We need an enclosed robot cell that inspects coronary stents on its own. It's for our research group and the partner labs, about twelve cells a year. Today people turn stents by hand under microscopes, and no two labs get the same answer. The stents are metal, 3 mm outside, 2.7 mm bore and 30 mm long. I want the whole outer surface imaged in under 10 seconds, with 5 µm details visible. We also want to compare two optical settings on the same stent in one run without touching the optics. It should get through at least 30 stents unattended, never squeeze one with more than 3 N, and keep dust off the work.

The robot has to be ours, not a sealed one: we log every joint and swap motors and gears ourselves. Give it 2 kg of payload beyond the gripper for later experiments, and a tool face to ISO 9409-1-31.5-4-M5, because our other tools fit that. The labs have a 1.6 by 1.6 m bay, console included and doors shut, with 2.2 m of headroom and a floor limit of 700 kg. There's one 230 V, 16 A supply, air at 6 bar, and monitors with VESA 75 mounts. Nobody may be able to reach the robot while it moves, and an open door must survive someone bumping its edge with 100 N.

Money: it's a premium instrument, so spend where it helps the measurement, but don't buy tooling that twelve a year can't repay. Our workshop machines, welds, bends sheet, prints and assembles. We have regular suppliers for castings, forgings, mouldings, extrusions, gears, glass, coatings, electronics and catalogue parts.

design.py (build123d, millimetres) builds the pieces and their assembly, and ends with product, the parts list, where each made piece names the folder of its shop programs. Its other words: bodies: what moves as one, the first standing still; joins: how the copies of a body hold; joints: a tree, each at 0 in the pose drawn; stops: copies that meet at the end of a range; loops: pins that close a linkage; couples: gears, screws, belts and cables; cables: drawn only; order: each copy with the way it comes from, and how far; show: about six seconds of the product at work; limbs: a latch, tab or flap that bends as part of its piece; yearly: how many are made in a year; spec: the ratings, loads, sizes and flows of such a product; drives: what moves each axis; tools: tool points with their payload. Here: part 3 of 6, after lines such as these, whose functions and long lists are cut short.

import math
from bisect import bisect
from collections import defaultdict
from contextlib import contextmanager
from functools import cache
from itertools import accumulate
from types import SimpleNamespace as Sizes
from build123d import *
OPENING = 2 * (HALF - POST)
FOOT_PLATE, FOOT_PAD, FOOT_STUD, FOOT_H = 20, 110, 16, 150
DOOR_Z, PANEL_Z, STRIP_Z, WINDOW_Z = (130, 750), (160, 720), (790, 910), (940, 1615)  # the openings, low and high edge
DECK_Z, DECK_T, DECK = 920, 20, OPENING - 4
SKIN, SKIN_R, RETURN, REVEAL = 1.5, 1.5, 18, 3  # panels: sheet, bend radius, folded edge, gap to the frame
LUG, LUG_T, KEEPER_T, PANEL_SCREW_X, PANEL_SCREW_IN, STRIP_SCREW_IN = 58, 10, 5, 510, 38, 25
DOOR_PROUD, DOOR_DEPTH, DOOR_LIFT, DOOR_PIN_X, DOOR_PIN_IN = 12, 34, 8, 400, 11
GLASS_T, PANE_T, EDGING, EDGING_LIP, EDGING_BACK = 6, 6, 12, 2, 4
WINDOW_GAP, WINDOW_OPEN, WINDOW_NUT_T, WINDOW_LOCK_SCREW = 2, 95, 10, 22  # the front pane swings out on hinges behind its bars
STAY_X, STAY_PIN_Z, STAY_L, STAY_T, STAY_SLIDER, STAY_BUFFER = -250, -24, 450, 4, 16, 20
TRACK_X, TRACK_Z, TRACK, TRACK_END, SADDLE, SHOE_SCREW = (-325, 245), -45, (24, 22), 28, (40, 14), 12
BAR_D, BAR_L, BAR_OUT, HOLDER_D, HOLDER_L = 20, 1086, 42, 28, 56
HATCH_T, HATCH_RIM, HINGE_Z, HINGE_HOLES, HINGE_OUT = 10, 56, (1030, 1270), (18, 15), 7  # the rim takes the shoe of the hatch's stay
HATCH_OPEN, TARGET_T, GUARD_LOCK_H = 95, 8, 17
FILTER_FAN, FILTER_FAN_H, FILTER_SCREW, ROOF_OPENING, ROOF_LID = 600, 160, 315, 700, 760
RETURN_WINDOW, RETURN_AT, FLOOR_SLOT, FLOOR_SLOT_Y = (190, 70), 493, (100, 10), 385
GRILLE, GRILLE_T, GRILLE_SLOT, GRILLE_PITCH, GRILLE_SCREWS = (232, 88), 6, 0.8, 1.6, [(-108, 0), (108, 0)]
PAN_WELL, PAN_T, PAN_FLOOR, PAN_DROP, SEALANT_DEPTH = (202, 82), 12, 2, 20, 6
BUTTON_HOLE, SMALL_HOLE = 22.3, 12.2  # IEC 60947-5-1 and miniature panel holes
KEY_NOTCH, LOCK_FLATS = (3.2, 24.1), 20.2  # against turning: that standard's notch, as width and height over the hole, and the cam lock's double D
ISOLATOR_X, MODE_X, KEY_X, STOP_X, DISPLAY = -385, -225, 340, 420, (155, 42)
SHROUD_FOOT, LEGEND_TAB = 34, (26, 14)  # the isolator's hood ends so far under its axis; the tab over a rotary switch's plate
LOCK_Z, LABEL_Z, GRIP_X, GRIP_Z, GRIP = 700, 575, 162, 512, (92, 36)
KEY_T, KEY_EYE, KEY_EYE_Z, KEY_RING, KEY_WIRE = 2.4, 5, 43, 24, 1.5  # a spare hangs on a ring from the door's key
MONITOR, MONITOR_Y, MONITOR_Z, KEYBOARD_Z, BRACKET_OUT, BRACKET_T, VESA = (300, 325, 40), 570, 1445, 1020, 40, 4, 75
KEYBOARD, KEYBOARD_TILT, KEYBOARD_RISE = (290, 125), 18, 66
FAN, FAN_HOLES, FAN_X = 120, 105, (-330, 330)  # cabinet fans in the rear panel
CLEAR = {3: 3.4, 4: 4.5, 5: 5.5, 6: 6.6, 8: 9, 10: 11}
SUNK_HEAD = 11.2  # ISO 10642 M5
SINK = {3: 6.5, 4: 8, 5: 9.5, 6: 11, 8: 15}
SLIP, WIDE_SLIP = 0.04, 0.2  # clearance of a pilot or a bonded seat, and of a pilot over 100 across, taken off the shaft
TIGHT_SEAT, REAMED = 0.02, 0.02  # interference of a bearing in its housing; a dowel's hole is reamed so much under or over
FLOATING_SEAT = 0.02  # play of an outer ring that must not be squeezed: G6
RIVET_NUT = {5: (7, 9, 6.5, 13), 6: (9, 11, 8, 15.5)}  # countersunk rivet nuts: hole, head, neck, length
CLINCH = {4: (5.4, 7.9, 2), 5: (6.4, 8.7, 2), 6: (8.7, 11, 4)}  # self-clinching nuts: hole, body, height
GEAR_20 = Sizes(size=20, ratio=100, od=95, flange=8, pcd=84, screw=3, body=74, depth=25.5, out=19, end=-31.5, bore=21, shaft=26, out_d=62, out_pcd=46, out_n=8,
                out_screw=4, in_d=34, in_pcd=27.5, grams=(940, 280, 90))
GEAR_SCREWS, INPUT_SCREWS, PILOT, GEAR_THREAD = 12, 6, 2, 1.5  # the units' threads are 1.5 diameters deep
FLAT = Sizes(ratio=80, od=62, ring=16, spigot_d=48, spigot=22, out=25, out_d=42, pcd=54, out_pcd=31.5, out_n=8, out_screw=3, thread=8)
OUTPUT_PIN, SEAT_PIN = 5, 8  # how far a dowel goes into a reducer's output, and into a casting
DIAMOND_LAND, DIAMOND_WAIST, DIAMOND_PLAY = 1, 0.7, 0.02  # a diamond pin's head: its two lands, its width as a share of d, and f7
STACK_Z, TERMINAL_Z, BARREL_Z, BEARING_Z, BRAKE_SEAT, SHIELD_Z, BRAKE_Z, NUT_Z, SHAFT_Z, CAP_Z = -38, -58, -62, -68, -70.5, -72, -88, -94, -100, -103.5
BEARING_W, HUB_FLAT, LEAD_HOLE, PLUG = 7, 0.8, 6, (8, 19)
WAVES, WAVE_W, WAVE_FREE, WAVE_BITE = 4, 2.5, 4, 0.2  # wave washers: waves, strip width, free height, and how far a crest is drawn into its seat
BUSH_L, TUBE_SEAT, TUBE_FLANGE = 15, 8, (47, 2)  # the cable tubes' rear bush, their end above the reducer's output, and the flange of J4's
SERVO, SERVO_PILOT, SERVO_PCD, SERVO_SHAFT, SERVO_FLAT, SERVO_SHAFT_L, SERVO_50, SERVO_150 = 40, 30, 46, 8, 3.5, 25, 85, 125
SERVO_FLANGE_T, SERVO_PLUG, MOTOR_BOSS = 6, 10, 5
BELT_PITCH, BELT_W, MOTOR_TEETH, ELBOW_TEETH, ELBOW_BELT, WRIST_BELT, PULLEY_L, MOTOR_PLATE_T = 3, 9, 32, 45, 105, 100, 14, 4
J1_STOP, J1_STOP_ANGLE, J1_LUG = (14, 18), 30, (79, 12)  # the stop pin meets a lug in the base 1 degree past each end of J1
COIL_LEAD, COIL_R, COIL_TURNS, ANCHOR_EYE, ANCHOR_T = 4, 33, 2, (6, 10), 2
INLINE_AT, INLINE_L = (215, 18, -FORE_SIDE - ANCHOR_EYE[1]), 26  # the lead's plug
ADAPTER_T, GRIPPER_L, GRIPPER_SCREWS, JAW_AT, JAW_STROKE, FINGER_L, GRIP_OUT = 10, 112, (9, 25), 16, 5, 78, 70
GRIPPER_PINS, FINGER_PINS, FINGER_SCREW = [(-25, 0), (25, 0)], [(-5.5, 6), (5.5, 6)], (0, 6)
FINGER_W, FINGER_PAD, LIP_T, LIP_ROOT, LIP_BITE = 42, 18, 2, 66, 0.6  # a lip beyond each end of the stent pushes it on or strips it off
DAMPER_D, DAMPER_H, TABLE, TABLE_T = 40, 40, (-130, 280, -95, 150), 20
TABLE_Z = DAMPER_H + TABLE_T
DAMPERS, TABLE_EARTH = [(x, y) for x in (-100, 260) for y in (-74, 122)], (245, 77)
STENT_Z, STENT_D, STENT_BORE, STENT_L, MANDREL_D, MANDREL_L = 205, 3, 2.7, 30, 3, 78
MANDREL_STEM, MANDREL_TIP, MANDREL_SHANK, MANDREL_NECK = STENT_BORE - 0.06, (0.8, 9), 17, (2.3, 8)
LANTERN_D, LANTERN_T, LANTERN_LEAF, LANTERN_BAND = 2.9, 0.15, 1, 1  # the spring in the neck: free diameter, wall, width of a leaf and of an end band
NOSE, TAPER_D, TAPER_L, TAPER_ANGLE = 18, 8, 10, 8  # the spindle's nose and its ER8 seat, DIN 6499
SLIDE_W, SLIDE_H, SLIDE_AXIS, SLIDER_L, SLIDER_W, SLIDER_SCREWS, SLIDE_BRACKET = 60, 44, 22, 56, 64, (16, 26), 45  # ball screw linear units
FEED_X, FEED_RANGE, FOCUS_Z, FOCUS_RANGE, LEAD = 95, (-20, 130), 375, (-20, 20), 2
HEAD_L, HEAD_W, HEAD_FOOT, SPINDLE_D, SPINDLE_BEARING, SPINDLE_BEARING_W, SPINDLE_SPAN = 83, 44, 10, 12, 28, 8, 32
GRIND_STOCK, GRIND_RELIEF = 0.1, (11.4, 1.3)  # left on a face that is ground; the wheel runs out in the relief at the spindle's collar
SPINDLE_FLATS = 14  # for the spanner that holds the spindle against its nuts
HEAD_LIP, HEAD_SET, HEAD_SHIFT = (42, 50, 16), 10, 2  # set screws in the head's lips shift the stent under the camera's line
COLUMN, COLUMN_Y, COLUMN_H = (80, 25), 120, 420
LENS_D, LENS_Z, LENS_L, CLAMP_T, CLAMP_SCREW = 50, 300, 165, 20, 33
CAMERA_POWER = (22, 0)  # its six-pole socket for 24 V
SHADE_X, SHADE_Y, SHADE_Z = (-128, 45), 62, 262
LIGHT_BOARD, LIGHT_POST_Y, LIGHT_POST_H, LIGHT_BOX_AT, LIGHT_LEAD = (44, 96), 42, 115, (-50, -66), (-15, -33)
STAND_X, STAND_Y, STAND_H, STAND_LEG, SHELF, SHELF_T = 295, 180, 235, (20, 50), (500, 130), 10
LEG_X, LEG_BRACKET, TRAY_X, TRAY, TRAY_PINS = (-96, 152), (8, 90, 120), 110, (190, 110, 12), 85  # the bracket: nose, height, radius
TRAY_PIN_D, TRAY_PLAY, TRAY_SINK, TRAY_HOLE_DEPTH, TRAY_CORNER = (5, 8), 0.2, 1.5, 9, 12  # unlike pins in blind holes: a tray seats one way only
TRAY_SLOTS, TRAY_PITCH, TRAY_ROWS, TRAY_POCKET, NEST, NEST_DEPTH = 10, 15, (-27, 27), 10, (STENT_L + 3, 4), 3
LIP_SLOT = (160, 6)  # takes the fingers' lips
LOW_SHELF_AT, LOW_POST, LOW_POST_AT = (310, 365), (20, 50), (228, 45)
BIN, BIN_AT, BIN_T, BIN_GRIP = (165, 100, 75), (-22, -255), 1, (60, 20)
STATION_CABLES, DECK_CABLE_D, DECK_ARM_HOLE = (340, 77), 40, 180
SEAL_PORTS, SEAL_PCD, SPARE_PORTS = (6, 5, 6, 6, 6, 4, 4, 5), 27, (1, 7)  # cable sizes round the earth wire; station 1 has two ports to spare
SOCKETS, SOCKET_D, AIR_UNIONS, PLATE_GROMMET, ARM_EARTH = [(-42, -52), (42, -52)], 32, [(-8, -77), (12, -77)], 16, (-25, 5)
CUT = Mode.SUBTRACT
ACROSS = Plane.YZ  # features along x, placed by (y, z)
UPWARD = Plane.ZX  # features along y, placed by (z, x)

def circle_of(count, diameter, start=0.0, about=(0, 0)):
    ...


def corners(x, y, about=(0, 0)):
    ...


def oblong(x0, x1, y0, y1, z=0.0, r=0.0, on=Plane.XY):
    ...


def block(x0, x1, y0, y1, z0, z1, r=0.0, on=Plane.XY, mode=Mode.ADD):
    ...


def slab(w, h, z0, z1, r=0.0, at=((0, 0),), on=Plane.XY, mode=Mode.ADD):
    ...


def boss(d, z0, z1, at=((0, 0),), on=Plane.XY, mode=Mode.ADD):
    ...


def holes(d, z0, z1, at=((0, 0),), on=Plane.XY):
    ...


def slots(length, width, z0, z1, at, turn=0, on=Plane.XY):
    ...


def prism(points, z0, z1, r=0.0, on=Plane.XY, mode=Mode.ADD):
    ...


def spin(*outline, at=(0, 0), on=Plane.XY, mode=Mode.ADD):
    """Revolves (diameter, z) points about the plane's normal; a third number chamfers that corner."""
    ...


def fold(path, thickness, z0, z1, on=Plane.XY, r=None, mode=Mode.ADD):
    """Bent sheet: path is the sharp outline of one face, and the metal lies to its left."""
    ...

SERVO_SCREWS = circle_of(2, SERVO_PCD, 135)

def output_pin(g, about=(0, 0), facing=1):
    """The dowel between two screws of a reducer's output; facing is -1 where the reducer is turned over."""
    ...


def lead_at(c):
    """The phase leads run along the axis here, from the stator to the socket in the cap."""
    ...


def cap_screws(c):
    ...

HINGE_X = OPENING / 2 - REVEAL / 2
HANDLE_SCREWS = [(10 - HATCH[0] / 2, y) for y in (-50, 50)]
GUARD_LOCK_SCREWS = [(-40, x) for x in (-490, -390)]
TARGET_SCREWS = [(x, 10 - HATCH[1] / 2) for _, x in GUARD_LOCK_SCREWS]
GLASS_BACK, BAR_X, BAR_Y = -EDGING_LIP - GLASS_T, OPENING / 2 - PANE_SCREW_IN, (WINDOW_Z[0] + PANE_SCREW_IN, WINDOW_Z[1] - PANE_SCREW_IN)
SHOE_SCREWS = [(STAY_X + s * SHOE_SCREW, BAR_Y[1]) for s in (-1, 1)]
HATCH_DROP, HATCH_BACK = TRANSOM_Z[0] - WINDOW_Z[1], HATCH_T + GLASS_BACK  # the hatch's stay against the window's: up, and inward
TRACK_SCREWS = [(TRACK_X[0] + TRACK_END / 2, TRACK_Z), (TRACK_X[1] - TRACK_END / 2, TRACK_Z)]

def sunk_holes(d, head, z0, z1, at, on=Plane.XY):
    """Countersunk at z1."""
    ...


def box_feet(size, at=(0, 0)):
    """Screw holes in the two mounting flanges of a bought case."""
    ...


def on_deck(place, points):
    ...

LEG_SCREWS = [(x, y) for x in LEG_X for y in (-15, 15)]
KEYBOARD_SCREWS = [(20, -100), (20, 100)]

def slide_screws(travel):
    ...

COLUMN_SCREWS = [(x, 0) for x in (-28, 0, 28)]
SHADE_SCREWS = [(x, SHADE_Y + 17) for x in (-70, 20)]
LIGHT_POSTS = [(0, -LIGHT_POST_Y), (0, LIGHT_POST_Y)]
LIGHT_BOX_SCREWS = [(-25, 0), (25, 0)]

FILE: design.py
HEAD_X, HEAD_AXIS = FEED_X - 35, STENT_Z - TABLE_Z - SLIDE_H
HEAD_SCREWS = corners(*SLIDER_SCREWS, (FEED_X - HEAD_X, 0))
HEAD_SET_SCREWS = [(-HEAD_AXIS - HEAD_SET, FEED_X - HEAD_X + s * SLIDER_SCREWS[0]) for s in (-1, 1)]


def make_station_table():
    with BuildPart() as plate:
        block(*TABLE, 0, TABLE_T, 10)
        holes(CLEAR[8], 0, TABLE_T, DAMPERS)
        holes(5, 0, TABLE_T, on_deck(Pos(FEED_X, 0), slide_screws(FEED_RANGE)) + [TABLE_EARTH])
        holes(CLEAR[6], 0, TABLE_T, on_deck(Pos(0, COLUMN_Y + COLUMN[1] / 2), COLUMN_SCREWS))
        holes(4, 0, TABLE_T, SHADE_SCREWS + LIGHT_POSTS)
        holes(CLEAR[4], 0, TABLE_T, on_deck(Pos(*LIGHT_BOX_AT), LIGHT_BOX_SCREWS))
    return plate.part


def make_column():
    with BuildPart() as bar:
        slab(*COLUMN, 0, COLUMN_H)
        holes(6, 0, 20, COLUMN_SCREWS)
        holes(5, -COLUMN[1] / 2, COLUMN[1] / 2, [(FOCUS_Z - TABLE_Z - x, y) for x, y in slide_screws(FOCUS_RANGE)], UPWARD)
    return bar.part


def make_spindle_head():
    """z along the spindle from the front face, y up from its axis."""
    foot, half, (inner, outer, lip) = HEAD_FOOT - HEAD_AXIS, HEAD_W / 2, HEAD_LIP
    side = [(inner, -HEAD_AXIS), (inner, -HEAD_AXIS - lip), (outer, -HEAD_AXIS - lip), (outer, foot), (half - 8, foot), (half - 8, -36), (half, -26),
            (half, half)]
    with BuildPart() as head:
        with BuildSketch() as shape:
            Polygon(*side, *[(-x, y) for x, y in side[::-1]], align=None)
            fillet([v for v in shape.vertices() if abs(v.X) < half - 1 or abs(v.Y + HEAD_AXIS) < 1], 7.5)
        extrude(amount=HEAD_L)
        holes(SPINDLE_BEARING - 4, 0, HEAD_L)
        holes(SPINDLE_BEARING + FLOATING_SEAT, 0, SPINDLE_SPAN)  # the outer rings slide in, and their bond cures with the lock nut tight
        holes(SPINDLE_BEARING + 1, SPINDLE_SPAN + 2, HEAD_L)  # room for the lock nut's socket
        holes(SERVO_PILOT + SLIP, HEAD_L - 4, HEAD_L)
        holes(4, HEAD_L - 10, HEAD_L, SERVO_SCREWS)
        slots(CLEAR[4] + 2 * HEAD_SHIFT, CLEAR[4], -HEAD_AXIS, foot, HEAD_SCREWS, 90, UPWARD)
        holes(4, -outer, outer, HEAD_SET_SCREWS, ACROSS)
        holes(14, 0, half, [(HEAD_L - SERVO_SHAFT_L, 0)], UPWARD)  # reaches the coupling's set screws
    return head.part


def spacer(bore, d, stock):
    """The inner and the outer one are ground side by side to one length within 0.002, so that the lock nut gives the matched bearings their own preload."""
    low, high, edge = -stock, SPINDLE_SPAN - 2 * SPINDLE_BEARING_W + stock, 0.3 + stock
    with BuildPart() as sleeve:
        spin((bore, low, edge), (d, low, edge), (d, high, edge), (bore, high, edge))
    return sleeve.part


def make_bearing_spacer(stock=0):
    return spacer(SPINDLE_BEARING - 5, SPINDLE_BEARING - 0.2, stock)


def make_inner_spacer(stock=0):
    return spacer(SPINDLE_D + 0.1, SPINDLE_D + 5, stock)


def taper_at(depth):
    return round(TAPER_D - 2 * depth * math.tan(math.radians(TAPER_ANGLE)), 1)


def make_spindle(stock=0):
    """z = 0 at the collar; M10 x 0.75 nose for an ER8 nut, M12 x 1 for the lock nut. The journal is ground to h4, so that it does not swell the inner rings."""
    d, back, end, (neck, relief) = SPINDLE_D, SPINDLE_SPAN, HEAD_L - SERVO_SHAFT_L - 1, GRIND_RELIEF
    with BuildPart() as shaft:
        spin((0, -3), (taper_at(TAPER_L), -3), (taper_at(TAPER_L), TAPER_L - NOSE), (TAPER_D, -NOSE), (10, -NOSE, 0.5), (10, -8), (8.8, -8), (8.8, -6),
             (16, -6, 0.4), (16, 0, 0.4), (neck, 0), (neck, relief), (d + 2 * stock, relief), (d + 2 * stock, back - 2, 0.3 + stock), (10.5, back - 2),
             (10.5, back), (d, back, 0.6), (d, back + 9, 0.7), (SERVO_SHAFT, back + 9), (SERVO_SHAFT, end, 0.4), (0, end))
        for s in (-1, 1):
            block(-8, 8, *sorted((s * SPINDLE_FLATS / 2, s * SPINDLE_FLATS)), -6, -1, mode=CUT)
        block(-4, 4, SERVO_FLAT, SERVO_SHAFT, end - 7, end, mode=CUT)  # for the coupling's set screw
    return shaft.part


def make_lens_clamp():
    face = COLUMN_Y - SLIDE_H
    with BuildPart() as clamp:
        block(-40, 40, face - 10, face, -22, 22)
        block(-40, 40, 0.5, face - 10, -CLAMP_T / 2, CLAMP_T / 2)
        holes(LENS_D, -CLAMP_T, CLAMP_T)
        holes(5, 0, 16, [(0, s * CLAMP_SCREW) for s in (-1, 1)], UPWARD)
        holes(CLEAR[4], face - 10, face, corners(*SLIDER_SCREWS), UPWARD)
    return clamp.part


def make_lens_cap():
    with BuildPart() as cap:
        with BuildSketch(Plane.XY.offset(-CLAMP_T / 2)) as shape:
            Polygon((-40, -0.5), (-40, -20), (-24, -20), (-12, -33), (12, -33), (24, -20), (40, -20), (40, -0.5), align=None)
            fillet([v for v in shape.vertices() if abs(v.X) < 30], 6)
        extrude(amount=CLAMP_T)
        holes(LENS_D, -CLAMP_T, CLAMP_T)
        holes(CLEAR[5], -20, 0, [(0, s * CLAMP_SCREW) for s in (-1, 1)], UPWARD)
    return cap.part

def make_light_shade():
    """z = 0 on the station's table."""
    (x0, x1), top, bend = SHADE_X, SHADE_Z - TABLE_Z, SKIN + SKIN_R
    with BuildPart() as sheet:
        fold([(SHADE_Y + 28, SKIN), (SHADE_Y + SKIN, SKIN), (SHADE_Y + SKIN, top), (-SHADE_Y, top)], SKIN, x0 + bend, x1, ACROSS)
        fold([(x1, SHADE_Y + SKIN), (x0, SHADE_Y + SKIN), (x0, -SHADE_Y)], SKIN, bend, top - bend)
        holes(LENS_D + 6, top - SKIN, top)
        holes(CLEAR[4], 0, SKIN, SHADE_SCREWS)
    return sheet.part


def make_light_board():
    with BuildPart() as board:
        slab(*LIGHT_BOARD, 0, 1.6)
        holes(4.3, 0, 1.6, LIGHT_POSTS)
    return board.part


def make_diffuser():
    with BuildPart() as sheet:
        slab(LIGHT_BOARD[0], LIGHT_BOARD[1] + 4, 0, 3, 4)
        holes(CLEAR[4], 0, 3, LIGHT_POSTS)
    return sheet.part


def make_stand_leg():
    """Sweeps out at the top into a bracket under the shelf's rear edge."""
    (t, w), (nose, drop, r), rear = STAND_LEG, LEG_BRACKET, SHELF[1] / 2
    with BuildPart() as leg:
        with BuildSketch(ACROSS):
            with BuildLine():
                Polyline((w / 2, STAND_H - drop), (w / 2, 0), (-w / 2, 0), (-w / 2, STAND_H), (rear, STAND_H), (rear, STAND_H - nose))
                RadiusArc((w / 2, STAND_H - drop), (rear, STAND_H - nose), r)
            make_face()
        extrude(amount=t / 2, both=True)
        for z in (0, STAND_H - 16):
            holes(5, z, z + 16, [(0, y) for _, y in LEG_SCREWS[:2]])
    return leg.part


def make_stand_post():
    d, h = LOW_POST
    with BuildPart() as post:
        spin((5, 0), (d, 0, 0.5), (d, h, 0.5), (5, h), (5, h - 16), (0, h - 16), (0, 16), (5, 16))
    return post.part


SHELF_PINS = {d: [(i * TRAY_X + j * TRAY_PINS, 0) for i in (-1, 1)] for d, j in zip(TRAY_PIN_D, (-1, 1))}


def shelf(screws):
    with BuildPart() as plate:
        slab(*SHELF, 0, SHELF_T, 8)
        for d, pins in SHELF_PINS.items():
            holes(d - REAMED, 0, SHELF_T, pins)
        sunk_holes(CLEAR[5], SUNK_HEAD, 0, SHELF_T, screws)
    return plate.part


def make_upper_shelf():
    return shelf(LEG_SCREWS)


def make_lower_shelf():
    """Lies beyond the arm's reach, at the hatch: the operator parks the next two trays here."""
    return shelf(corners(*LOW_POST_AT))


TRAY_NESTS = [(TRAY_PITCH * (k - (TRAY_SLOTS - 1) / 2), y) for y in TRAY_ROWS for k in range(TRAY_SLOTS)]
LIP_SLOTS = [(0, y + side * FINGER_W / 2) for y in TRAY_ROWS for side in (-1, 1)]


def make_tray():
    (w, d, t), (small, large) = TRAY, (pin + TRAY_PLAY for pin in TRAY_PIN_D)
    with BuildPart() as tray:
        slab(w, d, 0, t, 6)
        prism([(-w / 2, -d / 2), (TRAY_CORNER - w / 2, -d / 2), (-w / 2, TRAY_CORNER - d / 2)], 0, t, mode=CUT)  # marks nest 1
        slab(w - 24, 20, t - TRAY_POCKET, t, 5.5, [(0, y) for y in TRAY_ROWS], mode=CUT)  # room for the fingers
        slots(*NEST, t - NEST_DEPTH, t, TRAY_NESTS, 90)
        slots(*LIP_SLOT, t - TRAY_POCKET, t, LIP_SLOTS)
        slots(small + 2, small, 0, TRAY_HOLE_DEPTH, [(-TRAY_PINS, 0)])
        holes(large, 0, TRAY_HOLE_DEPTH, [(TRAY_PINS, 0)])
        chamfer([edge for wire in tray.faces().sort_by(Axis.Z)[0].inner_wires() for edge in wire.edges()], TRAY_SINK)
    return tray.part


def make_reject_bin():
    (w, d, h), t = BIN, BIN_T
    with BuildPart() as sheet:
        fold([(-d / 2, h), (-d / 2, 0), (d / 2, 0), (d / 2, h)], t, 2 * t - w / 2, w / 2 - 2 * t, ACROSS)
        fold([(h, w / 2), (0, w / 2), (0, -w / 2), (h, -w / 2)], t, 2 * t - d / 2, d / 2 - 2 * t, UPWARD)
        holes(7, -d, d, [(17 + 11 * j, 12 * i + 6 * (j % 2) - 3) for i in range(-5, 6) for j in range(5)], UPWARD)
        slots(*BIN_GRIP, -w, w, [(0, h - BIN_GRIP[1])], on=ACROSS)
    return sheet.part


# ---------------------------------------------------------------- bought: fasteners
SOCKET_KEY = {3: 2.5, 4: 3, 5: 4, 6: 5, 8: 6, 10: 6}


def hexagon(flats, z0, z1, mode=Mode.ADD):
    prism(circle_of(6, flats / math.cos(math.pi / 6)), z0, z1, mode=mode)


def make_cap_screw(d, length):
    head = {3: 5.5, 4: 7, 5: 8.5, 6: 10, 8: 13}[d]
    with BuildPart() as screw:
        spin((0, -length), (d, -length, 0.1 * d), (d, 0), (head, 0), (head, d, 0.1 * d), (0, d))
        hexagon(SOCKET_KEY[d], 0.45 * d, d, CUT)
    return screw.part


def make_button_screw(d, length):
    head, high = {3: 5.7, 4: 7.6, 5: 9.5, 6: 10.5, 10: 17.5}[d], 0.55 * d
    with BuildPart() as screw:
        spin((0, -length), (d, -length, 0.1 * d), (d, 0), (head, 0), (head, 0.15 * high), (0.9 * head, 0.4 * high), (0.5 * head, high), (0, high))
        hexagon(0.6 * d, 0.3 * high, high, CUT)
    return screw.part


def make_sunk_screw(d, length):
    with BuildPart() as screw:
        spin((0, -length), (d, -length, 0.1 * d), (d, -0.62 * d), (2.24 * d, 0), (0, 0))
        hexagon(0.6 * d, -0.4 * d, 0, CUT)
    return screw.part


def make_set_screw(d, length):
    with BuildPart() as screw:
        spin((0, -length), (d, -length, 0.12 * d), (d, 0), (0, 0))
        hexagon(d / 2, -0.6 * d, 0, CUT)
    return screw.part


def make_lid_screw():
    with BuildPart() as screw:
        spin((0, -9.5), (0.6, -9.5), (2.9, -7.2), (2.9, 0), (5.5, 0), (5.5, 1.4), (3.6, 2.4), (0, 2.4))
    return screw.part


def make_dowel(d, length):
    with BuildPart() as pin:
        spin((0, 0), (d, 0, 0.5), (d, length, 0.5), (0, length))
    return pin.part


def make_diamond_pin(d, shank, head):
    """Its shank is pressed in. Its head bears on two lands along y, and is relieved along x, where the other locator lies."""
    top, tip = shank + head, d - DIAMOND_PLAY
    with BuildPart() as pin:
        spin((0, 0), (d, 0, 0.5), (d, shank), (tip, shank), (tip, top, 0.5), (0, top))
        for s in (-1, 1):
            land, waist = s * DIAMOND_LAND / 2, s * DIAMOND_WAIST * d / 2
            prism([(land, s * tip / 2), (waist, 0), (land, -s * tip / 2), (s * d, -s * tip / 2), (s * d, s * tip / 2)], shank, top, mode=CUT)
    return pin.part


def nut(d, flats, height):
    with BuildPart() as piece:
        hexagon(flats, 0, height)
        holes(d, 0, height)
    return piece.part


def ring(bore, d, z0, z1):
    with BuildPart() as piece:
        spin((bore, z0), (d, z0), (d, z1), (bore, z1))
    return piece.part


def clinch_nut(d):
    shank, outside, height = CLINCH[d]
    with BuildPart() as piece:
        spin((d, -0.9), (shank, -0.9), (shank, 0), (outside, 0), (outside, height), (d, height))
    return piece.part


def rivet_nut(d):
    """Drawn before its neck is folded"""
    hole, head, neck, length = RIVET_NUT[d]
    with BuildPart() as piece:
        spin((d, -length), (hole, -length, 0.4), (hole, (hole - head) / 2), (head, 0), (d + 0.6, 0), (d + 0.6, -neck), (d, -neck))
    return piece.part


def make_earth_stud():
    with BuildPart() as stud:
        spin((0, 0), (5, 0), (5, 10, 0.6), (0, 10))
    return stud.part


def grommet(hole, bore, sheet):
    """Pushed in from one side, over its tapered lip."""
    with BuildPart() as piece:
        spin((bore, -sheet - 3), (hole - 1, -sheet - 3), (hole + 3, -sheet), (hole, -sheet), (hole, 0), (hole + 5, 0), (hole + 5, 2, 0.8), (bore, 2, 0.4))
    return piece.part


def standoff(d, flats, height, stud):
    with BuildPart() as piece:
        hexagon(flats, 0, height)
        boss(d, -stud, 0)
        holes(d, height - min(3 * d, height - 1), height)
    return piece.part


def make_levelling_foot():
    with BuildPart() as pad:
        spin((0, 0), (FOOT_PAD, 0, 2), (FOOT_PAD, 12, 3), (36, 26), (FOOT_STUD, 26), (FOOT_STUD, 10), (0, 10))
    return pad.part


def make_foot_stud():
    with BuildPart() as stud:
        spin((0, 10), (FOOT_STUD, 10), (FOOT_STUD, FOOT_H, 1), (0, FOOT_H))
        hexagon(19, 26, 36)
    return stud.part


# ---------------------------------------------------------------- bought: drives
def bearing_ring(bore, d, width, outer):
    """The balls are drawn as a bead on the inner ring, which runs in the outer ring's groove"""
    seat, race = (d, (bore + d) / 2 + 0.1) if outer else (bore, (bore + d) / 2)
    with BuildPart() as piece:
        spin((seat, 0), (race, 0), (race, width / 2 - 1), (race + 2, width / 2), (race, width / 2 + 1), (race, width), (seat, width))
    return piece.part


def gear_housing(g):
    with BuildPart() as case:
        top = g.out - PILOT - 1
        spin((g.shaft + 1, -g.depth), (g.body, -g.depth, 0.8), (g.body, 0), (g.od, 0), (g.od, g.flange), (g.body, g.flange), (g.body, top, 0.8),
             (g.out_d + 0.2, top), (g.out_d + 0.2, 2), (g.shaft + 0.2, 2), (g.shaft + 0.2, 1 - g.depth))
        holes(CLEAR[g.screw], 0, g.flange, circle_of(GEAR_SCREWS, g.pcd))
    return case.part


def gear_output(g):
    with BuildPart() as disc:
        spin((g.shaft + 0.2, 2.1), (g.out_d, 2.1), (g.out_d, g.out, 0.5), (g.shaft + 0.2, g.out))
        holes(g.out_screw, g.out - GEAR_THREAD * g.out_screw, g.out, circle_of(g.out_n, g.out_pcd))
        holes(g.out_screw + REAMED, g.out - OUTPUT_PIN - 1, g.out, output_pin(g))
    return disc.part


def gear_input(g):
    with BuildPart() as shaft:
        spin((g.bore, g.end), (g.in_d, g.end), (g.in_d, -g.depth - 0.1), (g.shaft, -g.depth - 0.1), (g.shaft, g.out - 1), (g.bore, g.out - 1))
        holes(3, g.end, g.end + GEAR_THREAD * 3, circle_of(INPUT_SCREWS, g.in_pcd))
    return shaft.part


def flat_housing():
    f = FLAT
    with BuildPart() as case:
        spin((24.2, 0), (f.od, 0, 0.5), (f.od, f.ring, 0.5), (f.spigot_d, f.ring), (f.spigot_d, f.spigot, 0.5), (f.out_d + 0.2, f.spigot), (f.out_d + 0.2, 15),
             (34.2, 15), (34.2, 3), (24.2, 3))
        holes(CLEAR[3], 0, f.ring, circle_of(8, f.pcd, 22.5))
    return case.part


def flat_output(screws, pin_d, pin):
    with BuildPart() as disc:
        spin((0, 15.1), (FLAT.out_d, 15.1), (FLAT.out_d, FLAT.out, 0.5), (0, FLAT.out))
        holes(3, FLAT.out - FLAT.thread, FLAT.out, screws)
        holes(pin_d, FLAT.out - OUTPUT_PIN - 1, FLAT.out, pin)
    return disc.part


def flat_input(with_shaft):
    with BuildPart() as wave:
        spin((0, 0.5), (24, 0.5), (24, 3.1), (34, 3.1), (34, 14.8), (0, 14.8))
        if with_shaft:
            boss(SERVO_SHAFT, -15, 1)
            block(-4, 4, -SERVO_SHAFT, -SERVO_FLAT, -15, 0, mode=CUT)
        else:
            holes(SERVO_SHAFT + SLIP, 0, 15)
            block(-4, 4, SERVO_FLAT + SLIP / 2, SERVO_SHAFT, 0.5, 14.8)  # the flat that takes the motor's torque
    return wave.part


def stator(c):
    end = STACK_Z - c.stack
    with BuildPart() as piece:
        spin((c.gap, STACK_Z), (c.gap + 1, STACK_Z), (c.gap + 1, STACK_Z + 5, 1), (c.stator - 4.4, STACK_Z + 5, 1), (c.stator - 4.4, STACK_Z),
             (c.stator, STACK_Z), (c.stator, end), (c.stator - 4.4, end),
             (c.stator - 4.4, end - 5, 1), (c.gap + 1, end - 5, 1), (c.gap + 1, end), (c.gap, end))
        block(2.2 - c.stator / 2, -c.gap / 2 - 1, -5, 5, TERMINAL_Z, end - 2)  # terminals
    return piece.part


def reader_screws(c):
    return [(x, c.journal / 2 + 8.5) for x in (-6.5, 6.5)]


def brake(c):
    """Its springs clamp the disc against the counter plate, which lies in the end shield's recess."""
    bore, cavity = c.journal + 6, c.brake_pcd - 5.5
    with BuildPart() as piece:
        spin((bore, BRAKE_SEAT), (c.brake, BRAKE_SEAT, 0.3), (c.brake, BRAKE_Z, 0.5), (bore, BRAKE_Z), (bore, BRAKE_SEAT - 6.5), (cavity, BRAKE_SEAT - 6.5),
             (cavity, BRAKE_SEAT - 2.5), (bore, BRAKE_SEAT - 2.5))
        block(-c.brake, lead_at(c)[0] + 2.5, -3, 3, BRAKE_Z, BRAKE_SEAT, mode=CUT)  # lets the phase leads pass
        holes(CLEAR[3], BRAKE_Z, BRAKE_SEAT, circle_of(3, c.brake_pcd))
        holes(3, BRAKE_Z, BRAKE_Z + 7, reader_screws(c) + cap_screws(c))
    return piece.part


def brake_disc(c):
    """Floats along the hub's splines, which are left off"""
    return ring(c.journal + 5, c.brake_pcd - 6, BRAKE_SEAT - 6.4, BRAKE_SEAT - 2.6)


def brake_hub(c):
    with BuildPart() as hub:
        add(ring(c.journal, c.journal + 5, BRAKE_Z, BEARING_Z))
        block(-8, 8, c.journal / 2 - HUB_FLAT + SLIP / 2, c.journal / 2 + 0.5, BRAKE_Z, BEARING_Z - 2)
    return hub.part


def ring_nut(c):
    with BuildPart() as piece:
        add(ring(c.journal - 2, c.journal + 6, NUT_Z - 5, NUT_Z))
        for turn in range(0, 360, 90):
            block(c.journal / 2 + 1.5, c.journal, -2.5, 2.5, NUT_Z - 5, NUT_Z, on=Plane.XY.rotated((0, 0, turn)), mode=CUT)
    return piece.part


def encoder_reader(c):
    """Set to its ring with a 0.5 feeler."""
    with BuildPart() as head:
        block(-10, 10, c.journal / 2 + 4.5, c.journal / 2 + 12.5, BRAKE_Z - 7, BRAKE_Z, 1)
        holes(CLEAR[3], BRAKE_Z - 7, BRAKE_Z, reader_screws(c))
    return head.part


def make_motor_socket():
    """With its plug on; it snaps into the encoder cap."""
    (w, h), floor = PLUG, SHAFT_Z - 1
    with BuildPart() as piece:
        slab(w, h, CAP_Z - 9, NUT_Z)
        slab(w, h + 4, CAP_Z - 1, CAP_Z)
        for s in (-1, 1):
            prism([(s * h / 2, floor), (s * (h / 2 + 0.6), floor), (s * h / 2, floor + 4)], 0, 3, on=ACROSS)
    return piece.part


def make_inline_plug():
    with BuildPart() as piece:
        slab(PLUG[1], PLUG[0], -INLINE_L / 2, INLINE_L / 2, 1, on=ACROSS)
        block(-6, 6, -2, 2, 0, PLUG[0] / 2 + 1.5)  # latch
    return piece.part


def make_lead_anchor():
    """Origin under its eye, x along the lead toward the screw. The mount and its tie are one solid"""
    screw, high = ANCHOR_EYE
    with BuildPart() as piece:
        block(-1.5, screw + 4, -4, 4, 0, ANCHOR_T)
        block(-1.5, 1.5, -3.5, 3.5, 0, high)
        boss(7, -1.5, 1.5, [(0, high)], ACROSS)
        holes(COIL_LEAD + 0.3, -1.5, 1.5, [(0, high)], ACROSS)
        holes(CLEAR[4], 0, ANCHOR_T, [(screw, 0)])
    return piece.part


def wave_washer(c):
    """Between the brake's counter plate and the floating outer ring; 1.5 under its free height, it presses with about 40 N."""
    low, rise, outside = BRAKE_SEAT - WAVE_BITE, BEARING_Z - BRAKE_SEAT + 2 * WAVE_BITE - c.wave_t, c.bearing - 0.4
    heights = [low + rise * math.sin(math.pi * k / 12) ** 2 for k in range(12 * WAVES)]
    rims = [Edge.make_spline([(*p, z) for p, z in zip(circle_of(len(heights), d), heights)], periodic=True) for d in (outside - 2 * WAVE_W, outside)]
    with BuildPart() as washer:
        extrude(Face.make_surface_from_curves(*rims), amount=c.wave_t, dir=(0, 0, 1))
    return washer.part


def tube_bush(c):
    bore, floor = c.tube[0] + 0.1, SHAFT_Z - 1
    with BuildPart() as bush:
        spin((bore, floor), (c.bush, floor, 0.3), (c.bush, floor + BUSH_L), (bore, floor + BUSH_L, 0.6))
    return bush.part


def make_stop_pin():
    d, h = J1_STOP
    with BuildPart() as pin:
        spin((0, -9), (10, -9, 0.8), (10, 0), (d, 0), (d, h, 1), (0, h))
        hexagon(6, h - 5, h, CUT)
    return pin.part


def servo_case(length):
    with BuildPart() as case:
        slab(SERVO, SERVO, 45 - length, 0, 5)
        boss(SERVO_PILOT, 0, 2.5)
        holes(SERVO_SHAFT + 0.1, -length, 3)
        holes(19, 49 - length, -8)
        holes(CLEAR[4], -SERVO_FLANGE_T, 0, SERVO_SCREWS)
        for x, y in SERVO_SCREWS:  # the corners are cut away for the screws
            slab(12, 12, -length, -SERVO_FLANGE_T, 3.8, [(x + math.copysign(2.2, x), y + math.copysign(2.2, y))], mode=CUT)
    return case.part


def servo_rotor(length):
    with BuildPart() as rotor:
        spin((0, 8 - length), (SERVO_SHAFT, 8 - length), (SERVO_SHAFT, 49.1 - length), (18, 49.1 - length), (18, -8.1), (SERVO_SHAFT, -8.1),
             (SERVO_SHAFT, SERVO_SHAFT_L, 0.4), (0, SERVO_SHAFT_L))
        block(-4, 4, SERVO_FLAT, SERVO_SHAFT, 4, SERVO_SHAFT_L, mode=CUT)
    return rotor.part


def servo_brake(length):
    return ring(SERVO_SHAFT + 0.4, 38, 18 - length, 45 - length)


def servo_encoder(length):
    with BuildPart() as cap:
        spin((0, -length), (37, -length, 2), (37, 18 - length), (9, 18 - length), (9, 7 - length), (0, 7 - length))
    return cap.part


def servo_plug(length):
    with BuildPart() as piece:
        slab(PLUG[1], PLUG[1], -length - SERVO_PLUG, -length, 2)
    return piece.part


def pitch_radius(teeth):
    return teeth * BELT_PITCH / (2 * math.pi)


def pulley(teeth):
    """HTD 3M with two flanges, z from 0 to PULLEY_L; a groove lies on +x."""
    r = pitch_radius(teeth) - 0.38
    with BuildPart() as wheel:
        with BuildSketch(Plane.XY.offset(3)):
            Circle(r)
            with PolarLocations(r - 0.2, teeth):
                Circle(1.05, mode=CUT)
        extrude(amount=PULLEY_L - 4)
        boss(2 * r + 4, 0, 3)
        boss(2 * r + 4, PULLEY_L - 1, PULLEY_L)
    return wheel.part


def make_motor_pulley():
    with BuildPart() as wheel:
        add(pulley(MOTOR_TEETH))
        holes(SERVO_SHAFT, 0, PULLEY_L)
        holes(3, 0, SERVO, [(PULLEY_L / 2, 0)], UPWARD)
    return wheel.part


COUPLING_SCREWS = [(6, 0), (14, 0)]


def make_coupling():
    with BuildPart() as piece:
        add(ring(SERVO_SHAFT, 19, 0, 20))
        holes(3, 0, 10, COUPLING_SCREWS, UPWARD)
    return piece.part


def make_elbow_pulley():
    g = GEAR_20
    with BuildPart() as wheel:
        add(pulley(ELBOW_TEETH))
        holes(g.bore, 0, PULLEY_L)
        holes(g.in_d + SLIP, 0, 1.5)
        holes(g.in_d + 1, 5.5, PULLEY_L)
        holes(CLEAR[3], 0, 6, circle_of(INPUT_SCREWS, g.in_pcd))
    return wheel.part


def belt(driven_teeth, span):
    """Round the motor's pulley at the origin and the driven one on +x; the teeth lie in the pulleys' grooves and are left off"""
    r1, r2 = pitch_radius(MOTOR_TEETH), pitch_radius(driven_teeth)
    lean = math.asin((r2 - r1) / span)
    way = Vector(-math.sin(lean), math.cos(lean))
    with BuildPart() as loop:
        for out, mode in ((0.8, Mode.ADD), (-0.38, CUT)):
            a, b = way * (r1 + out), way * (r2 + out) + Vector(span, 0)
            with BuildSketch(Plane.XY.offset(3.5)):
                with BuildLine():
                    Line(a, b)
                    ThreePointArc(b, (span + r2 + out, 0), (b.X, -b.Y))
                    Line((b.X, -b.Y), (a.X, -a.Y))
                    ThreePointArc((a.X, -a.Y), (-r1 - out, 0), a)
                make_face()
            extrude(amount=BELT_W, dir=(0, 0, 1), mode=mode)
    return loop.part


def slide_face(travel):
    """Where the motor's flange lies on a linear unit."""
    return travel[0] - SLIDER_L / 2 - 12 - SLIDE_BRACKET


def slide_set_screw(travel):
    return [(slide_face(travel) + SERVO_SHAFT_L - 4, 0)]


def slide_rail(travel):
    start, end, face, axis = travel[0] - SLIDER_L / 2, travel[1] + SLIDER_L / 2, slide_face(travel), [(0, SLIDE_AXIS)]
    with BuildPart() as unit:
        block(start - 12, end + 12, -SLIDE_W / 2, SLIDE_W / 2, 0, 36)
        block(face, start - 12, -22, 22, 0, SLIDE_H)
        block(start, end, -22, 22, 6, 36, mode=CUT)
        block(start, end, -SLIDE_W, SLIDE_W, 26, 36, mode=CUT)
        holes(10.1, face, end + 10, axis, ACROSS)
        holes(SERVO_PILOT + SLIP, face, start - 16, axis, ACROSS)
        block(face + 12, start - 18, -9, 9, SLIDE_AXIS, SLIDE_H, mode=CUT)
        holes(4, face, face + 9, circle_of(2, SERVO_PCD, 135, axis[0]), ACROSS)
        holes(CLEAR[5], 0, 6, slide_screws(travel))
    return unit.part


def slider():
    with BuildPart() as carriage:
        slab(SLIDER_L, 43.9, 11.5, SLIDE_H)
        slab(SLIDER_L, SLIDER_W, 26.05, SLIDE_H)
        holes(10.1, -SLIDER_L, SLIDER_L, [(0, SLIDE_AXIS)], ACROSS)
        holes(4, SLIDE_H - 10, SLIDE_H, corners(*SLIDER_SCREWS))
    return carriage.part


def slide_screw(travel):
    tip, end = slide_face(travel) + SERVO_SHAFT_L, travel[1] + SLIDER_L / 2 + 9.9
    with BuildPart() as screw:
        spin((SERVO_SHAFT, tip - 10), (19, tip - 10), (19, tip + 15.9), (10, tip + 15.9), (10, end), (0, end), (0, tip + 1), (SERVO_SHAFT, tip + 1),
             at=(0, SLIDE_AXIS), on=ACROSS)
        holes(3, SLIDE_AXIS, SLIDE_H, slide_set_screw(travel))
    return screw.part


def make_gripper():
    with BuildPart() as case:
        boss(FLAT.od, 0, 6)
        slab(64, 38, 6, GRIPPER_L, 9)
        holes(CLEAR[4], 0, 6, corners(*GRIPPER_SCREWS))
        holes(4 + REAMED, 0, 6, GRIPPER_PINS)
        slab(2 * (JAW_AT + 8), 18.1, GRIPPER_L - 8, GRIPPER_L, mode=CUT)
        slab(2 * (JAW_AT - 8 - JAW_STROKE), 18.1, GRIPPER_L - 8, GRIPPER_L)
        boss(18, 0, 27, [(34, -23)], UPWARD)  # the hose's socket
    return case.part


def make_gripper_jaw():
    """x out from the gripper's face, y away from the stent."""
    with BuildPart() as jaw:
        block(-8, 0, JAW_AT - 8, JAW_AT + 8, -9, 9)
        block(0, 12, JAW_AT - 5, JAW_AT + 4, -9, 9)
        holes(3, JAW_AT - 5, JAW_AT + 4, [FINGER_SCREW], UPWARD)
        holes(3 + REAMED, JAW_AT + 3 - OUTPUT_PIN, JAW_AT + 4, FINGER_PINS, UPWARD)
    return jaw.part


# ---------------------------------------------------------------- bought: optics and deck
def make_damper():
    with BuildPart() as mount:
        spin((0, -15), (8, -15), (8, 0), (DAMPER_D, 0), (DAMPER_D, 4), (DAMPER_D - 6, DAMPER_H / 2), (DAMPER_D, DAMPER_H - 4), (DAMPER_D, DAMPER_H),
             (8, DAMPER_H), (8, DAMPER_H - 12), (0, DAMPER_H - 12))
    return mount.part


def make_return_screen():
    """Its gasket and the cross rods under its wires are left off"""
    length, width = RETURN_WINDOW
    count = int(width / GRILLE_PITCH)
    with BuildPart() as screen:
        slab(*GRILLE, 0, GRILLE_T, 8)
        slab(length, width, 0, GRILLE_T - 3, mode=CUT)
        slab(length, GRILLE_SLOT, 0, GRILLE_T, at=[(0, GRILLE_PITCH * (k - (count - 1) / 2)) for k in range(count)], mode=CUT)
        holes(CLEAR[5], 0, GRILLE_T, GRILLE_SCREWS)
    return screen.part


def make_cable_seal():
    """The slits by which the cables are laid into it are left off"""
    with BuildPart() as seal:
        add(grommet(DECK_CABLE_D, 4, DECK_T))
        for d, at in zip(SEAL_PORTS, circle_of(len(SEAL_PORTS), SEAL_PCD)):
            holes(d, -DECK_T - 3, 2, [at])
    return seal.part


def make_blanking_plug():
    d = SEAL_PORTS[SPARE_PORTS[0]] + 0.1
    with BuildPart() as plug:
        spin((0, -14), (d, -14, 0.8), (d, 0), (d + 3, 0), (d + 3, 2), (0, 2))
    return plug.part


def make_deck_sealant():
    with BuildPart() as bead:
        slab(OPENING, OPENING, -SEALANT_DEPTH, 0)
        slab(DECK, DECK, -SEALANT_DEPTH, 0, 10, mode=CUT)
    return bead.part


def make_collet():
    """The nut and the slit cone that it pushes into the spindle are one solid"""
    with BuildPart() as piece:
        spin((MANDREL_D, -NOSE - 4), (12, -NOSE - 4, 1.5), (12, -10), (10, -10), (10, -NOSE - 1), (TAPER_D, -NOSE - 1), (TAPER_D, -NOSE),
             (taper_at(TAPER_L), TAPER_L - NOSE), (MANDREL_D, TAPER_L - NOSE))
    return piece.part


NECK_END = STENT_L / 2 - HEAD_X
NECK_START = NECK_END - MANDREL_NECK[1]


def make_mandrel():
    """The stent slides freely over the tapered tip and the stem; only the spring in the neck grips it."""
    (tip, taper), neck, end, shank = MANDREL_TIP, MANDREL_NECK[0], -9 - MANDREL_L, -9 - MANDREL_SHANK
    with BuildPart() as rod:
        spin((0, end), (tip, end), (MANDREL_STEM, end + taper), (MANDREL_STEM, NECK_START), (neck, NECK_START), (neck, NECK_END), (MANDREL_STEM, NECK_END),
             (MANDREL_STEM, shank - 1), (MANDREL_D, shank), (MANDREL_D, -9), (0, -9))
    return rod.part


def make_mandrel_spring():
    """A clear lantern, shrunk into the neck and drawn free. Each of its four bowed leaves presses a bore of 2.66 to 2.76 with 0.06 to 0.11 N."""
    bore, start, end, middle = MANDREL_NECK[0], NECK_START, NECK_END - 0.1, (NECK_START + NECK_END) / 2
    inside = [(bore, start), (bore, start + LANTERN_BAND), (LANTERN_D - 2 * LANTERN_T, middle), (bore, end - LANTERN_BAND), (bore, end)]
    window = (LANTERN_D + LANTERN_LEAF) / 2
    with BuildPart() as lantern:
        spin(*inside, *[(d + 2 * LANTERN_T, z) for d, z in inside[::-1]])
        slab(LANTERN_D, LANTERN_D, start + LANTERN_BAND, end - LANTERN_BAND, at=corners(window, window), mode=CUT)
    return lantern.part


def make_lens():
    with BuildPart() as lens:
        spin((0, 3), (LENS_D - 8, 3), (LENS_D - 8, 0), (LENS_D, 0, 1), (LENS_D, LENS_L - 45), (LENS_D + 6, LENS_L - 40), (LENS_D + 6, LENS_L - 20),
             (46, LENS_L - 15), (46, LENS_L), (42, LENS_L), (42, LENS_L + 5), (0, LENS_L + 5))
    return lens.part


def make_camera():
    with BuildPart() as case:
        slab(62, 62, 0, 50, 4)
        holes(42, 0, 8)
        slab(26, 10, 50, 56, 2, [(0, -14), (0, 14)])  # Camera Link sockets
        boss(11, 50, 56, [CAMERA_POWER])
    return case.part


def make_ring_light():
    with BuildPart() as light:
        spin((LENS_D, 6), (86, 0), (100, 0), (100, 22, 4), (LENS_D, 22))
    return light.part


def make_light_controller():
    with BuildPart() as case:
        slab(80, 44, 0, 62, 3)
        slab(64, 2, 28, 54, at=[(0, -22)], mode=CUT)  # display
        holes(4, 0, 9, LIGHT_BOX_SCREWS)
    return case.part


def floor_case(size, vents=6):
    """A bought case on two mounting flanges, with vents and a socket strip at the front."""
    w, d, h = size
    with BuildPart() as case:
        slab(w, d, 0, h, 5)
        slab(w + 40, d - 14, 0, 2)
        holes(CLEAR[5], 0, 2, box_feet(size))
        slab(5, 0.7 * w, -d / 2, 3 - d / 2, at=[(0.15 * h + 11 * k, 0) for k in range(vents)], on=UPWARD, mode=CUT)
        slab(20, 24, -d / 2 - 8, -d / 2, at=[(h - 30, 40 * k) for k in range(-1, 2)], on=UPWARD)
    return case.part


# ---------------------------------------------------------------- bought: controls and cabinet
def operator(*outline, barrel=22):
    """A panel device: its threaded barrel, and the round front that outline gives."""
    spin((0, -15), (barrel, -15), (barrel, 0), *outline)


def keyed_operator(*outline):
    """Its lug stands in the sheet's notch."""
    width, over = KEY_NOTCH
    operator(*outline)
    block(0.1 - width / 2, width / 2 - 0.1, 0, over - BUTTON_HOLE / 2 - 0.2, 0.1 - SKIN, 0)


def make_isolator():
    """Its shroud is a hood with straight cheeks, open below."""
    with BuildPart() as piece:
        keyed_operator((78, 0), (74, 40, 3), (0, 40))
        prism([(0, -39), (37, -37), (40, -34), (40, 34), (37, 37), (0, 39)], -SHROUD_FOOT, 0, on=UPWARD)
        block(-40, 40, -40, -SHROUD_FOOT, 0, 40, mode=CUT)
        slots(108, 54, 26, 40, [(0, -27)], 90)
    return piece.part


def make_isolator_knob():
    with BuildPart() as knob:
        boss(48, 26, 38)
        slab(14, 48, 38, 50, 5)
    return knob.part


def make_rotary_switch():
    with BuildPart() as piece:
        keyed_operator((50, 0), (46, 20, 2), (0, 20))
        slab(62, 62, 0, 8, 5)
        slab(LEGEND_TAB[0], 2 * LEGEND_TAB[1], 0, 3, 3, [(0, 31)])
        slab(12, 58, 20, 38, 4, [(0, 4)])
    return piece.part


def make_key_switch():
    with BuildPart() as piece:
        keyed_operator((30, 0), (28, 20, 1), (0, 20))
        block(-15, 15, -15, 34, 0, 2, 2)
    return piece.part


def key_bow():
    """z along the key, from the face of its switch's panel."""
    block(-11, 11, 29, 48, -KEY_T / 2, KEY_T / 2, 6, ACROSS)
    holes(KEY_EYE, -KEY_T / 2, KEY_T / 2, [(0, KEY_EYE_Z)], ACROSS)


def make_key():
    with BuildPart() as key:
        boss(20, 20, 23)
        block(-4, 4, 23, 30, -KEY_T / 2, KEY_T / 2, on=ACROSS)
        key_bow()
    return key.part


def make_spare_key():
    with BuildPart() as key:
        block(-4, 4, 4, 30, -KEY_T / 2, KEY_T / 2, 2, ACROSS)
        key_bow()
    return key.part


def make_key_ring():
    with BuildPart() as loop:
        Torus(KEY_RING / 2, KEY_WIRE / 2)
    return loop.part


def make_stop_button():
    with BuildPart() as piece:
        keyed_operator((90, 0), (90, 2), (32, 2), (30, 20), (0, 20))
    return piece.part


def make_stop_mushroom():
    with BuildPart() as head:
        spin((0, 20), (26, 20), (26, 25), (44, 27), (44, 37, 4), (0, 40))
    return head.part


def make_hood_button():
    with BuildPart() as piece:
        keyed_operator((30, 0), (30, 14), (0, 14))
        slab(38, 38, 0, 10, 4)
    return piece.part


def make_hood_button_cap():
    with BuildPart() as cap:
        spin((0, 14), (25, 14), (25, 22, 2), (0, 22))
    return cap.part


def make_hood_lamp():
    with BuildPart() as lamp:
        operator((28, 0), (27, 4, 1.5), (0, 5))
    return lamp.part


def small_lamp(d, high):
    with BuildPart() as lamp:
        operator((d, 0), (d - 1, high, 0.2 * high), (0, high), barrel=12)
    return lamp.part


def make_toggle_switch():
    with BuildPart() as piece:
        operator((17, 0), (17, 4), (10, 4), (10, 9), (4, 9), (6, 24, 1), (0, 24), barrel=12)
    return piece.part


def port(w, h, high):
    with BuildPart() as piece:
        operator((25, 0), (25, 1), (0, 1))
        slab(w, h, 0, high, 3)
        slab(13, h / 3, 1, high, mode=CUT)
    return piece.part


def make_pendant_plug():
    with BuildPart() as piece:
        operator((28, 0), (28, 10), (22, 12), (20, 42, 3), (0, 42))
    return piece.part


def make_gland():
    with BuildPart() as gland:
        spin((10, -15), (22, -15), (22, 0), (28, 0), (28, 6), (24, 6), (24, 22, 4), (10, 22))
    return gland.part


def make_earth_lug():
    with BuildPart() as lug:
        boss(10, 0, 1)
        block(-10, 0, -2.5, 2.5, 0, 1)
        block(-18, -9, -3, 3, 0, 6)
        holes(5.3, 0, 1)
    return lug.part


def make_hose_gland():
    with BuildPart() as gland:
        spin((10, -8), (12, -8), (12, 0), (17, 0), (17, 16, 2), (10, 16))
    return gland.part


def bulkhead(tube):
    with BuildPart() as fitting:
        spin((tube, -15), (12, -15), (12, 0), (17, 0), (17, 14, 1), (tube, 14))
    return fitting.part


def make_harness_socket():
    with BuildPart() as socket:
        operator((40, 0), (40, 4), (37, 4), (37, 36, 5), (0, 36), barrel=SOCKET_D)
    return socket.part


def contact_block(w, h, depth):
    """Screws onto a barrel from behind the panel."""
    with BuildPart() as piece:
        boss(29, -12, 0)
        slab(w, h, -depth, -12, 2)
        holes(22, -16, 0)
    return piece.part


def make_cam_lock():
    with BuildPart() as lock:
        operator((28, 0), (25, 4), (0, 4))
        slab(4, 22, -15, 0, at=[(s * (LOCK_FLATS / 2 + 1.9), 0) for s in (-1, 1)], mode=CUT)
        slab(8, 8, -DOOR_DEPTH - KEEPER_T - 3, -15)
        slab(2, 10, -6, 4, mode=CUT)
    return lock.part


def make_lock_cam():
    with BuildPart() as cam:
        block(-10, 10, -10, DOOR_Z[1] - LOCK_Z - 3, -DOOR_DEPTH - KEEPER_T - 3, -DOOR_DEPTH - KEEPER_T, 4)
        slab(8, 8, -DOOR_DEPTH - KEEPER_T - 3, -DOOR_DEPTH - KEEPER_T, mode=CUT)
    return cam.part

def snap_in(size, depth, recess):
    """A bezel that snaps into a panel by two barbs."""
    w, h = size[0] - 6.2, size[1] - 6.2
    with BuildPart() as bezel:
        slab(*size, 0, 2.5, 2)
        slab(w, h, -depth, 0)
        for s in (-1, 1):
            prism([(s * h / 2, -SKIN), (s * (h / 2 + 0.6), -SKIN), (s * h / 2, -SKIN - 4)], -15, 15, on=ACROSS)
        slab(w - 4, h - 4, 2.5 - recess, 2.5, 1, mode=CUT)
    return bezel.part


def make_display_glass():
    with BuildPart() as glass:
        slab(DISPLAY[0] - 10.4, DISPLAY[1] - 10.4, 0, 2, 1)
    return glass.part


def make_warning_label():
    with BuildPart() as label:
        slab(100, 56, 0, 0.5, 3)
    return label.part


def hinge_leaf(fixed):
    """y along the pin; the fixed leaf carries the pin."""
    side, knuckle = 1 if fixed else -1, [(HINGE_OUT, 0)]
    with BuildPart() as leaf:
        block(*sorted((side * 7.5, side * 28)), -25, 25, 0, 6)
        for y0, y1 in [(-25, -12.1), (12.1, 25)] if fixed else [(-12, 12)]:
            boss(2 * HINGE_OUT - 0.4, y0, y1, knuckle, UPWARD)
            block(*sorted((0, side * 8)), y0, y1, 0.2, 6)
        boss(6, -13, 13, knuckle, UPWARD) if fixed else holes(6.1, -13, 13, knuckle, UPWARD)
        holes(CLEAR[5], 0, 6, [(side * HINGE_HOLES[0], s * HINGE_HOLES[1]) for s in (-1, 1)])
    return leaf.part


def make_window_hinge_leaf():
    """The moving leaf of a glass door hinge; it lies on the pane, and the bar's holder stands in its recess."""
    knuckle = [(HINGE_OUT, 0)]
    with BuildPart() as leaf:
        block(-54, -7.5, -20, 20, -EDGING_LIP, 6, 3)
        holes(HOLDER_D + 0.5, 0, 6, [(BAR_X - HINGE_X, 0)])
        block(-13, 0, -12, 12, 0, 6)
        boss(2 * HINGE_OUT - 0.4, -12, 12, knuckle, UPWARD)
        holes(6.1, -13, 13, knuckle, UPWARD)
        holes(CLEAR[6], -EDGING_LIP, 0, [(BAR_X - HINGE_X, 0)])
    return leaf.part


def stay_slider_x(angle, back=0):
    """Where the stay's slider stands with the window open by this angle; back is how much deeper the stay lies."""
    pin = Vector(STAY_X + HINGE_X, STAY_PIN_Z - back - HINGE_OUT).rotate(Axis.Z, angle) + Vector(-HINGE_X, HINGE_OUT)
    return pin.X + math.sqrt(STAY_L ** 2 - (pin.Y - TRACK_Z + back) ** 2)


TRACK_Y, STAY_PIN = WINDOW_Z[1] - TRACK[1], [(STAY_PIN_Z, STAY_X)]
STAY_Y, BUFFER_X = TRACK_Y - 0.5 - STAY_T, stay_slider_x(WINDOW_OPEN) - STAY_SLIDER / 2 - STAY_BUFFER
HATCH_TRACK_X = stay_slider_x(WINDOW_OPEN) - stay_slider_x(HATCH_OPEN, HATCH_BACK)  # brings the buffer to the slider of the open hatch
HATCH_TRACK_SCREWS = [(HATCH_TRACK_X - x, TRACK_Z - HATCH_BACK) for x, _ in TRACK_SCREWS]


def make_stay_track():
    """The parts of the stay are drawn in place on the front side, with the window shut."""
    end = TRACK_X[1] - TRACK_END
    with BuildPart() as track:
        block(*TRACK_X, TRACK_Y, WINDOW_Z[1], TRACK_Z - TRACK[0] / 2, TRACK_Z + TRACK[0] / 2)
        for width, low in ((8.4, 0), (STAY_SLIDER + 0.2, 3)):
            block(BUFFER_X, end, TRACK_Y + low, TRACK_Y + 15, TRACK_Z - width / 2, TRACK_Z + width / 2, mode=CUT)
        holes(CLEAR[5], -WINDOW_Z[1], -TRACK_Y, TRACK_SCREWS, Plane.XZ)
        holes(SINK[5], -TRACK_Y - 6, -TRACK_Y, TRACK_SCREWS, Plane.XZ)
    return track.part


def make_stay_buffer():
    with BuildPart() as buffer:
        block(BUFFER_X, BUFFER_X + STAY_BUFFER, TRACK_Y + 3, TRACK_Y + 13, TRACK_Z - 7, TRACK_Z + 7)
    return buffer.part


def make_stay_arm():
    slider = [(TRACK_Z, stay_slider_x(0))]
    with BuildPart() as arm:
        with BuildSketch(UPWARD.offset(STAY_Y)):
            SlotCenterPoint((Vector(*STAY_PIN[0]) + Vector(*slider[0])) / 2, slider[0], 18)
        extrude(amount=STAY_T)
        holes(8.1, STAY_Y, STAY_Y + STAY_T, STAY_PIN, UPWARD)
        boss(8, STAY_Y, TRACK_Y + 4, slider, UPWARD)
        boss(STAY_SLIDER, TRACK_Y + 3.1, TRACK_Y + 14.8, slider, UPWARD)
    return arm.part


def make_stay_shoe():
    half, lug = SADDLE[0] / 2, STAY_Y - 0.1
    with BuildPart() as shoe:
        block(STAY_X - half, STAY_X + half, BAR_Y[1] - 10, lug, GLASS_BACK - STAY_T, GLASS_BACK)
        block(STAY_X - 7, STAY_X + 7, lug - 12, lug, STAY_PIN_Z, GLASS_BACK)
        boss(14, lug - 12, lug, STAY_PIN, UPWARD)
        boss(8, lug, TRACK_Y, STAY_PIN, UPWARD)
        boss(13, STAY_Y + STAY_T + 0.1, TRACK_Y + 2, STAY_PIN, UPWARD)
        holes(CLEAR[5], GLASS_BACK - STAY_T, GLASS_BACK, SHOE_SCREWS)
    return shoe.part


def make_window_target():
    with BuildPart() as plate:
        block(-24, 16, -14, 14, 0, WINDOW_NUT_T, 2)
        holes(6, 0, WINDOW_NUT_T)
    return plate.part


def make_window_lock():
    """Origin on the post's inner face, in the plane of the magnet's poles."""
    with BuildPart() as lock:
        block(-56, 0, -16, 16, -35, 0)
        block(-6, 0, -WINDOW_LOCK_SCREW - 7, WINDOW_LOCK_SCREW + 7, -35, 7)
        holes(CLEAR[5], -6, 0, [(s * WINDOW_LOCK_SCREW, 0) for s in (-1, 1)], ACROSS)
    return lock.part


def make_hatch_handle():
    with BuildPart() as handle:
        block(-60, 60, 0, 40, -8, 8, 7, ACROSS)
        block(-42, 42, -10, 28, -8, 8, 7, ACROSS, CUT)
        holes(5, 0, 12, [(0, y) for _, y in HANDLE_SCREWS])
    return handle.part


def make_guard_lock():
    xs = [x for _, x in GUARD_LOCK_SCREWS]
    with BuildPart() as lock:
        block(min(xs) - 12, max(xs) + 12, 0, GUARD_LOCK_H, -62, -HATCH_T - TARGET_T)
        holes(CLEAR[5], 0, GUARD_LOCK_H, GUARD_LOCK_SCREWS, UPWARD)
    return lock.part


def make_lock_target():
    (x0, y), (x1, _) = TARGET_SCREWS
    with BuildPart() as plate:
        block(x0 - 12, x1 + 12, y - 9, y + 9, -HATCH_T - TARGET_T, -HATCH_T, 2)
        holes(5, -HATCH_T - TARGET_T, -HATCH_T, TARGET_SCREWS)
    return plate.part


def make_monitor():
    """z out of its screen; VESA 75."""
    w, h, t = MONITOR
    with BuildPart() as case:
        loft([oblong(i - w / 2, w / 2 - i, i - h / 2, h / 2 - i, z, 6) for z, i in ((0, 40), (t - 22, 0), (t, 0))], ruled=True)
        slab(w - 36, h - 44, t - 2, t, mode=CUT)
        holes(4, 0, 9, corners(VESA / 2, VESA / 2))
    return case.part


def make_screen():
    with BuildPart() as glass:
        slab(MONITOR[0] - 39, MONITOR[1] - 47, MONITOR[2] - 2, MONITOR[2] - 1)
    return glass.part


def make_keyboard():
    with BuildPart() as keys:
        slab(KEYBOARD[1], KEYBOARD[0], 0, 12, 5)
        slab(15, 15, 12, 17, at=[(19 * i - 9, 19 * j + 5 * (i % 2) - 12) for i in range(-2, 3) for j in range(-6, 8)])
        slab(15, 120, 12, 17, at=[(48, 0)])
        holes(4, 0, 9, KEYBOARD_SCREWS)
    return keys.part


def make_filter_fan():
    with BuildPart() as unit:
        slab(2 * FILTER_SCREW + 24, 2 * FILTER_SCREW + 24, 0, 3, 6)
        slab(FILTER_FAN, FILTER_FAN, 0, FILTER_FAN_H, 4)
        holes(300, FILTER_FAN_H - 40, FILTER_FAN_H)
        slab(FILTER_FAN - 50, FILTER_FAN - 50, 0, 10, mode=CUT)
        holes(CLEAR[5], 0, 3, corners(FILTER_SCREW, FILTER_SCREW))
    return unit.part


def make_cabinet_fan():
    with BuildPart() as fan:
        slab(FAN, FAN, -38, 0, 6)
        holes(FAN - 6, -38, 0)
        boss(46, -38, -6)
        for turn in (0, 90):
            slab(FAN - 4, 5, -38, -34, on=Plane.XY.rotated((0, 0, turn)))
        holes(4, -12, 0, corners(FAN_HOLES / 2, FAN_HOLES / 2))
    return fan.part
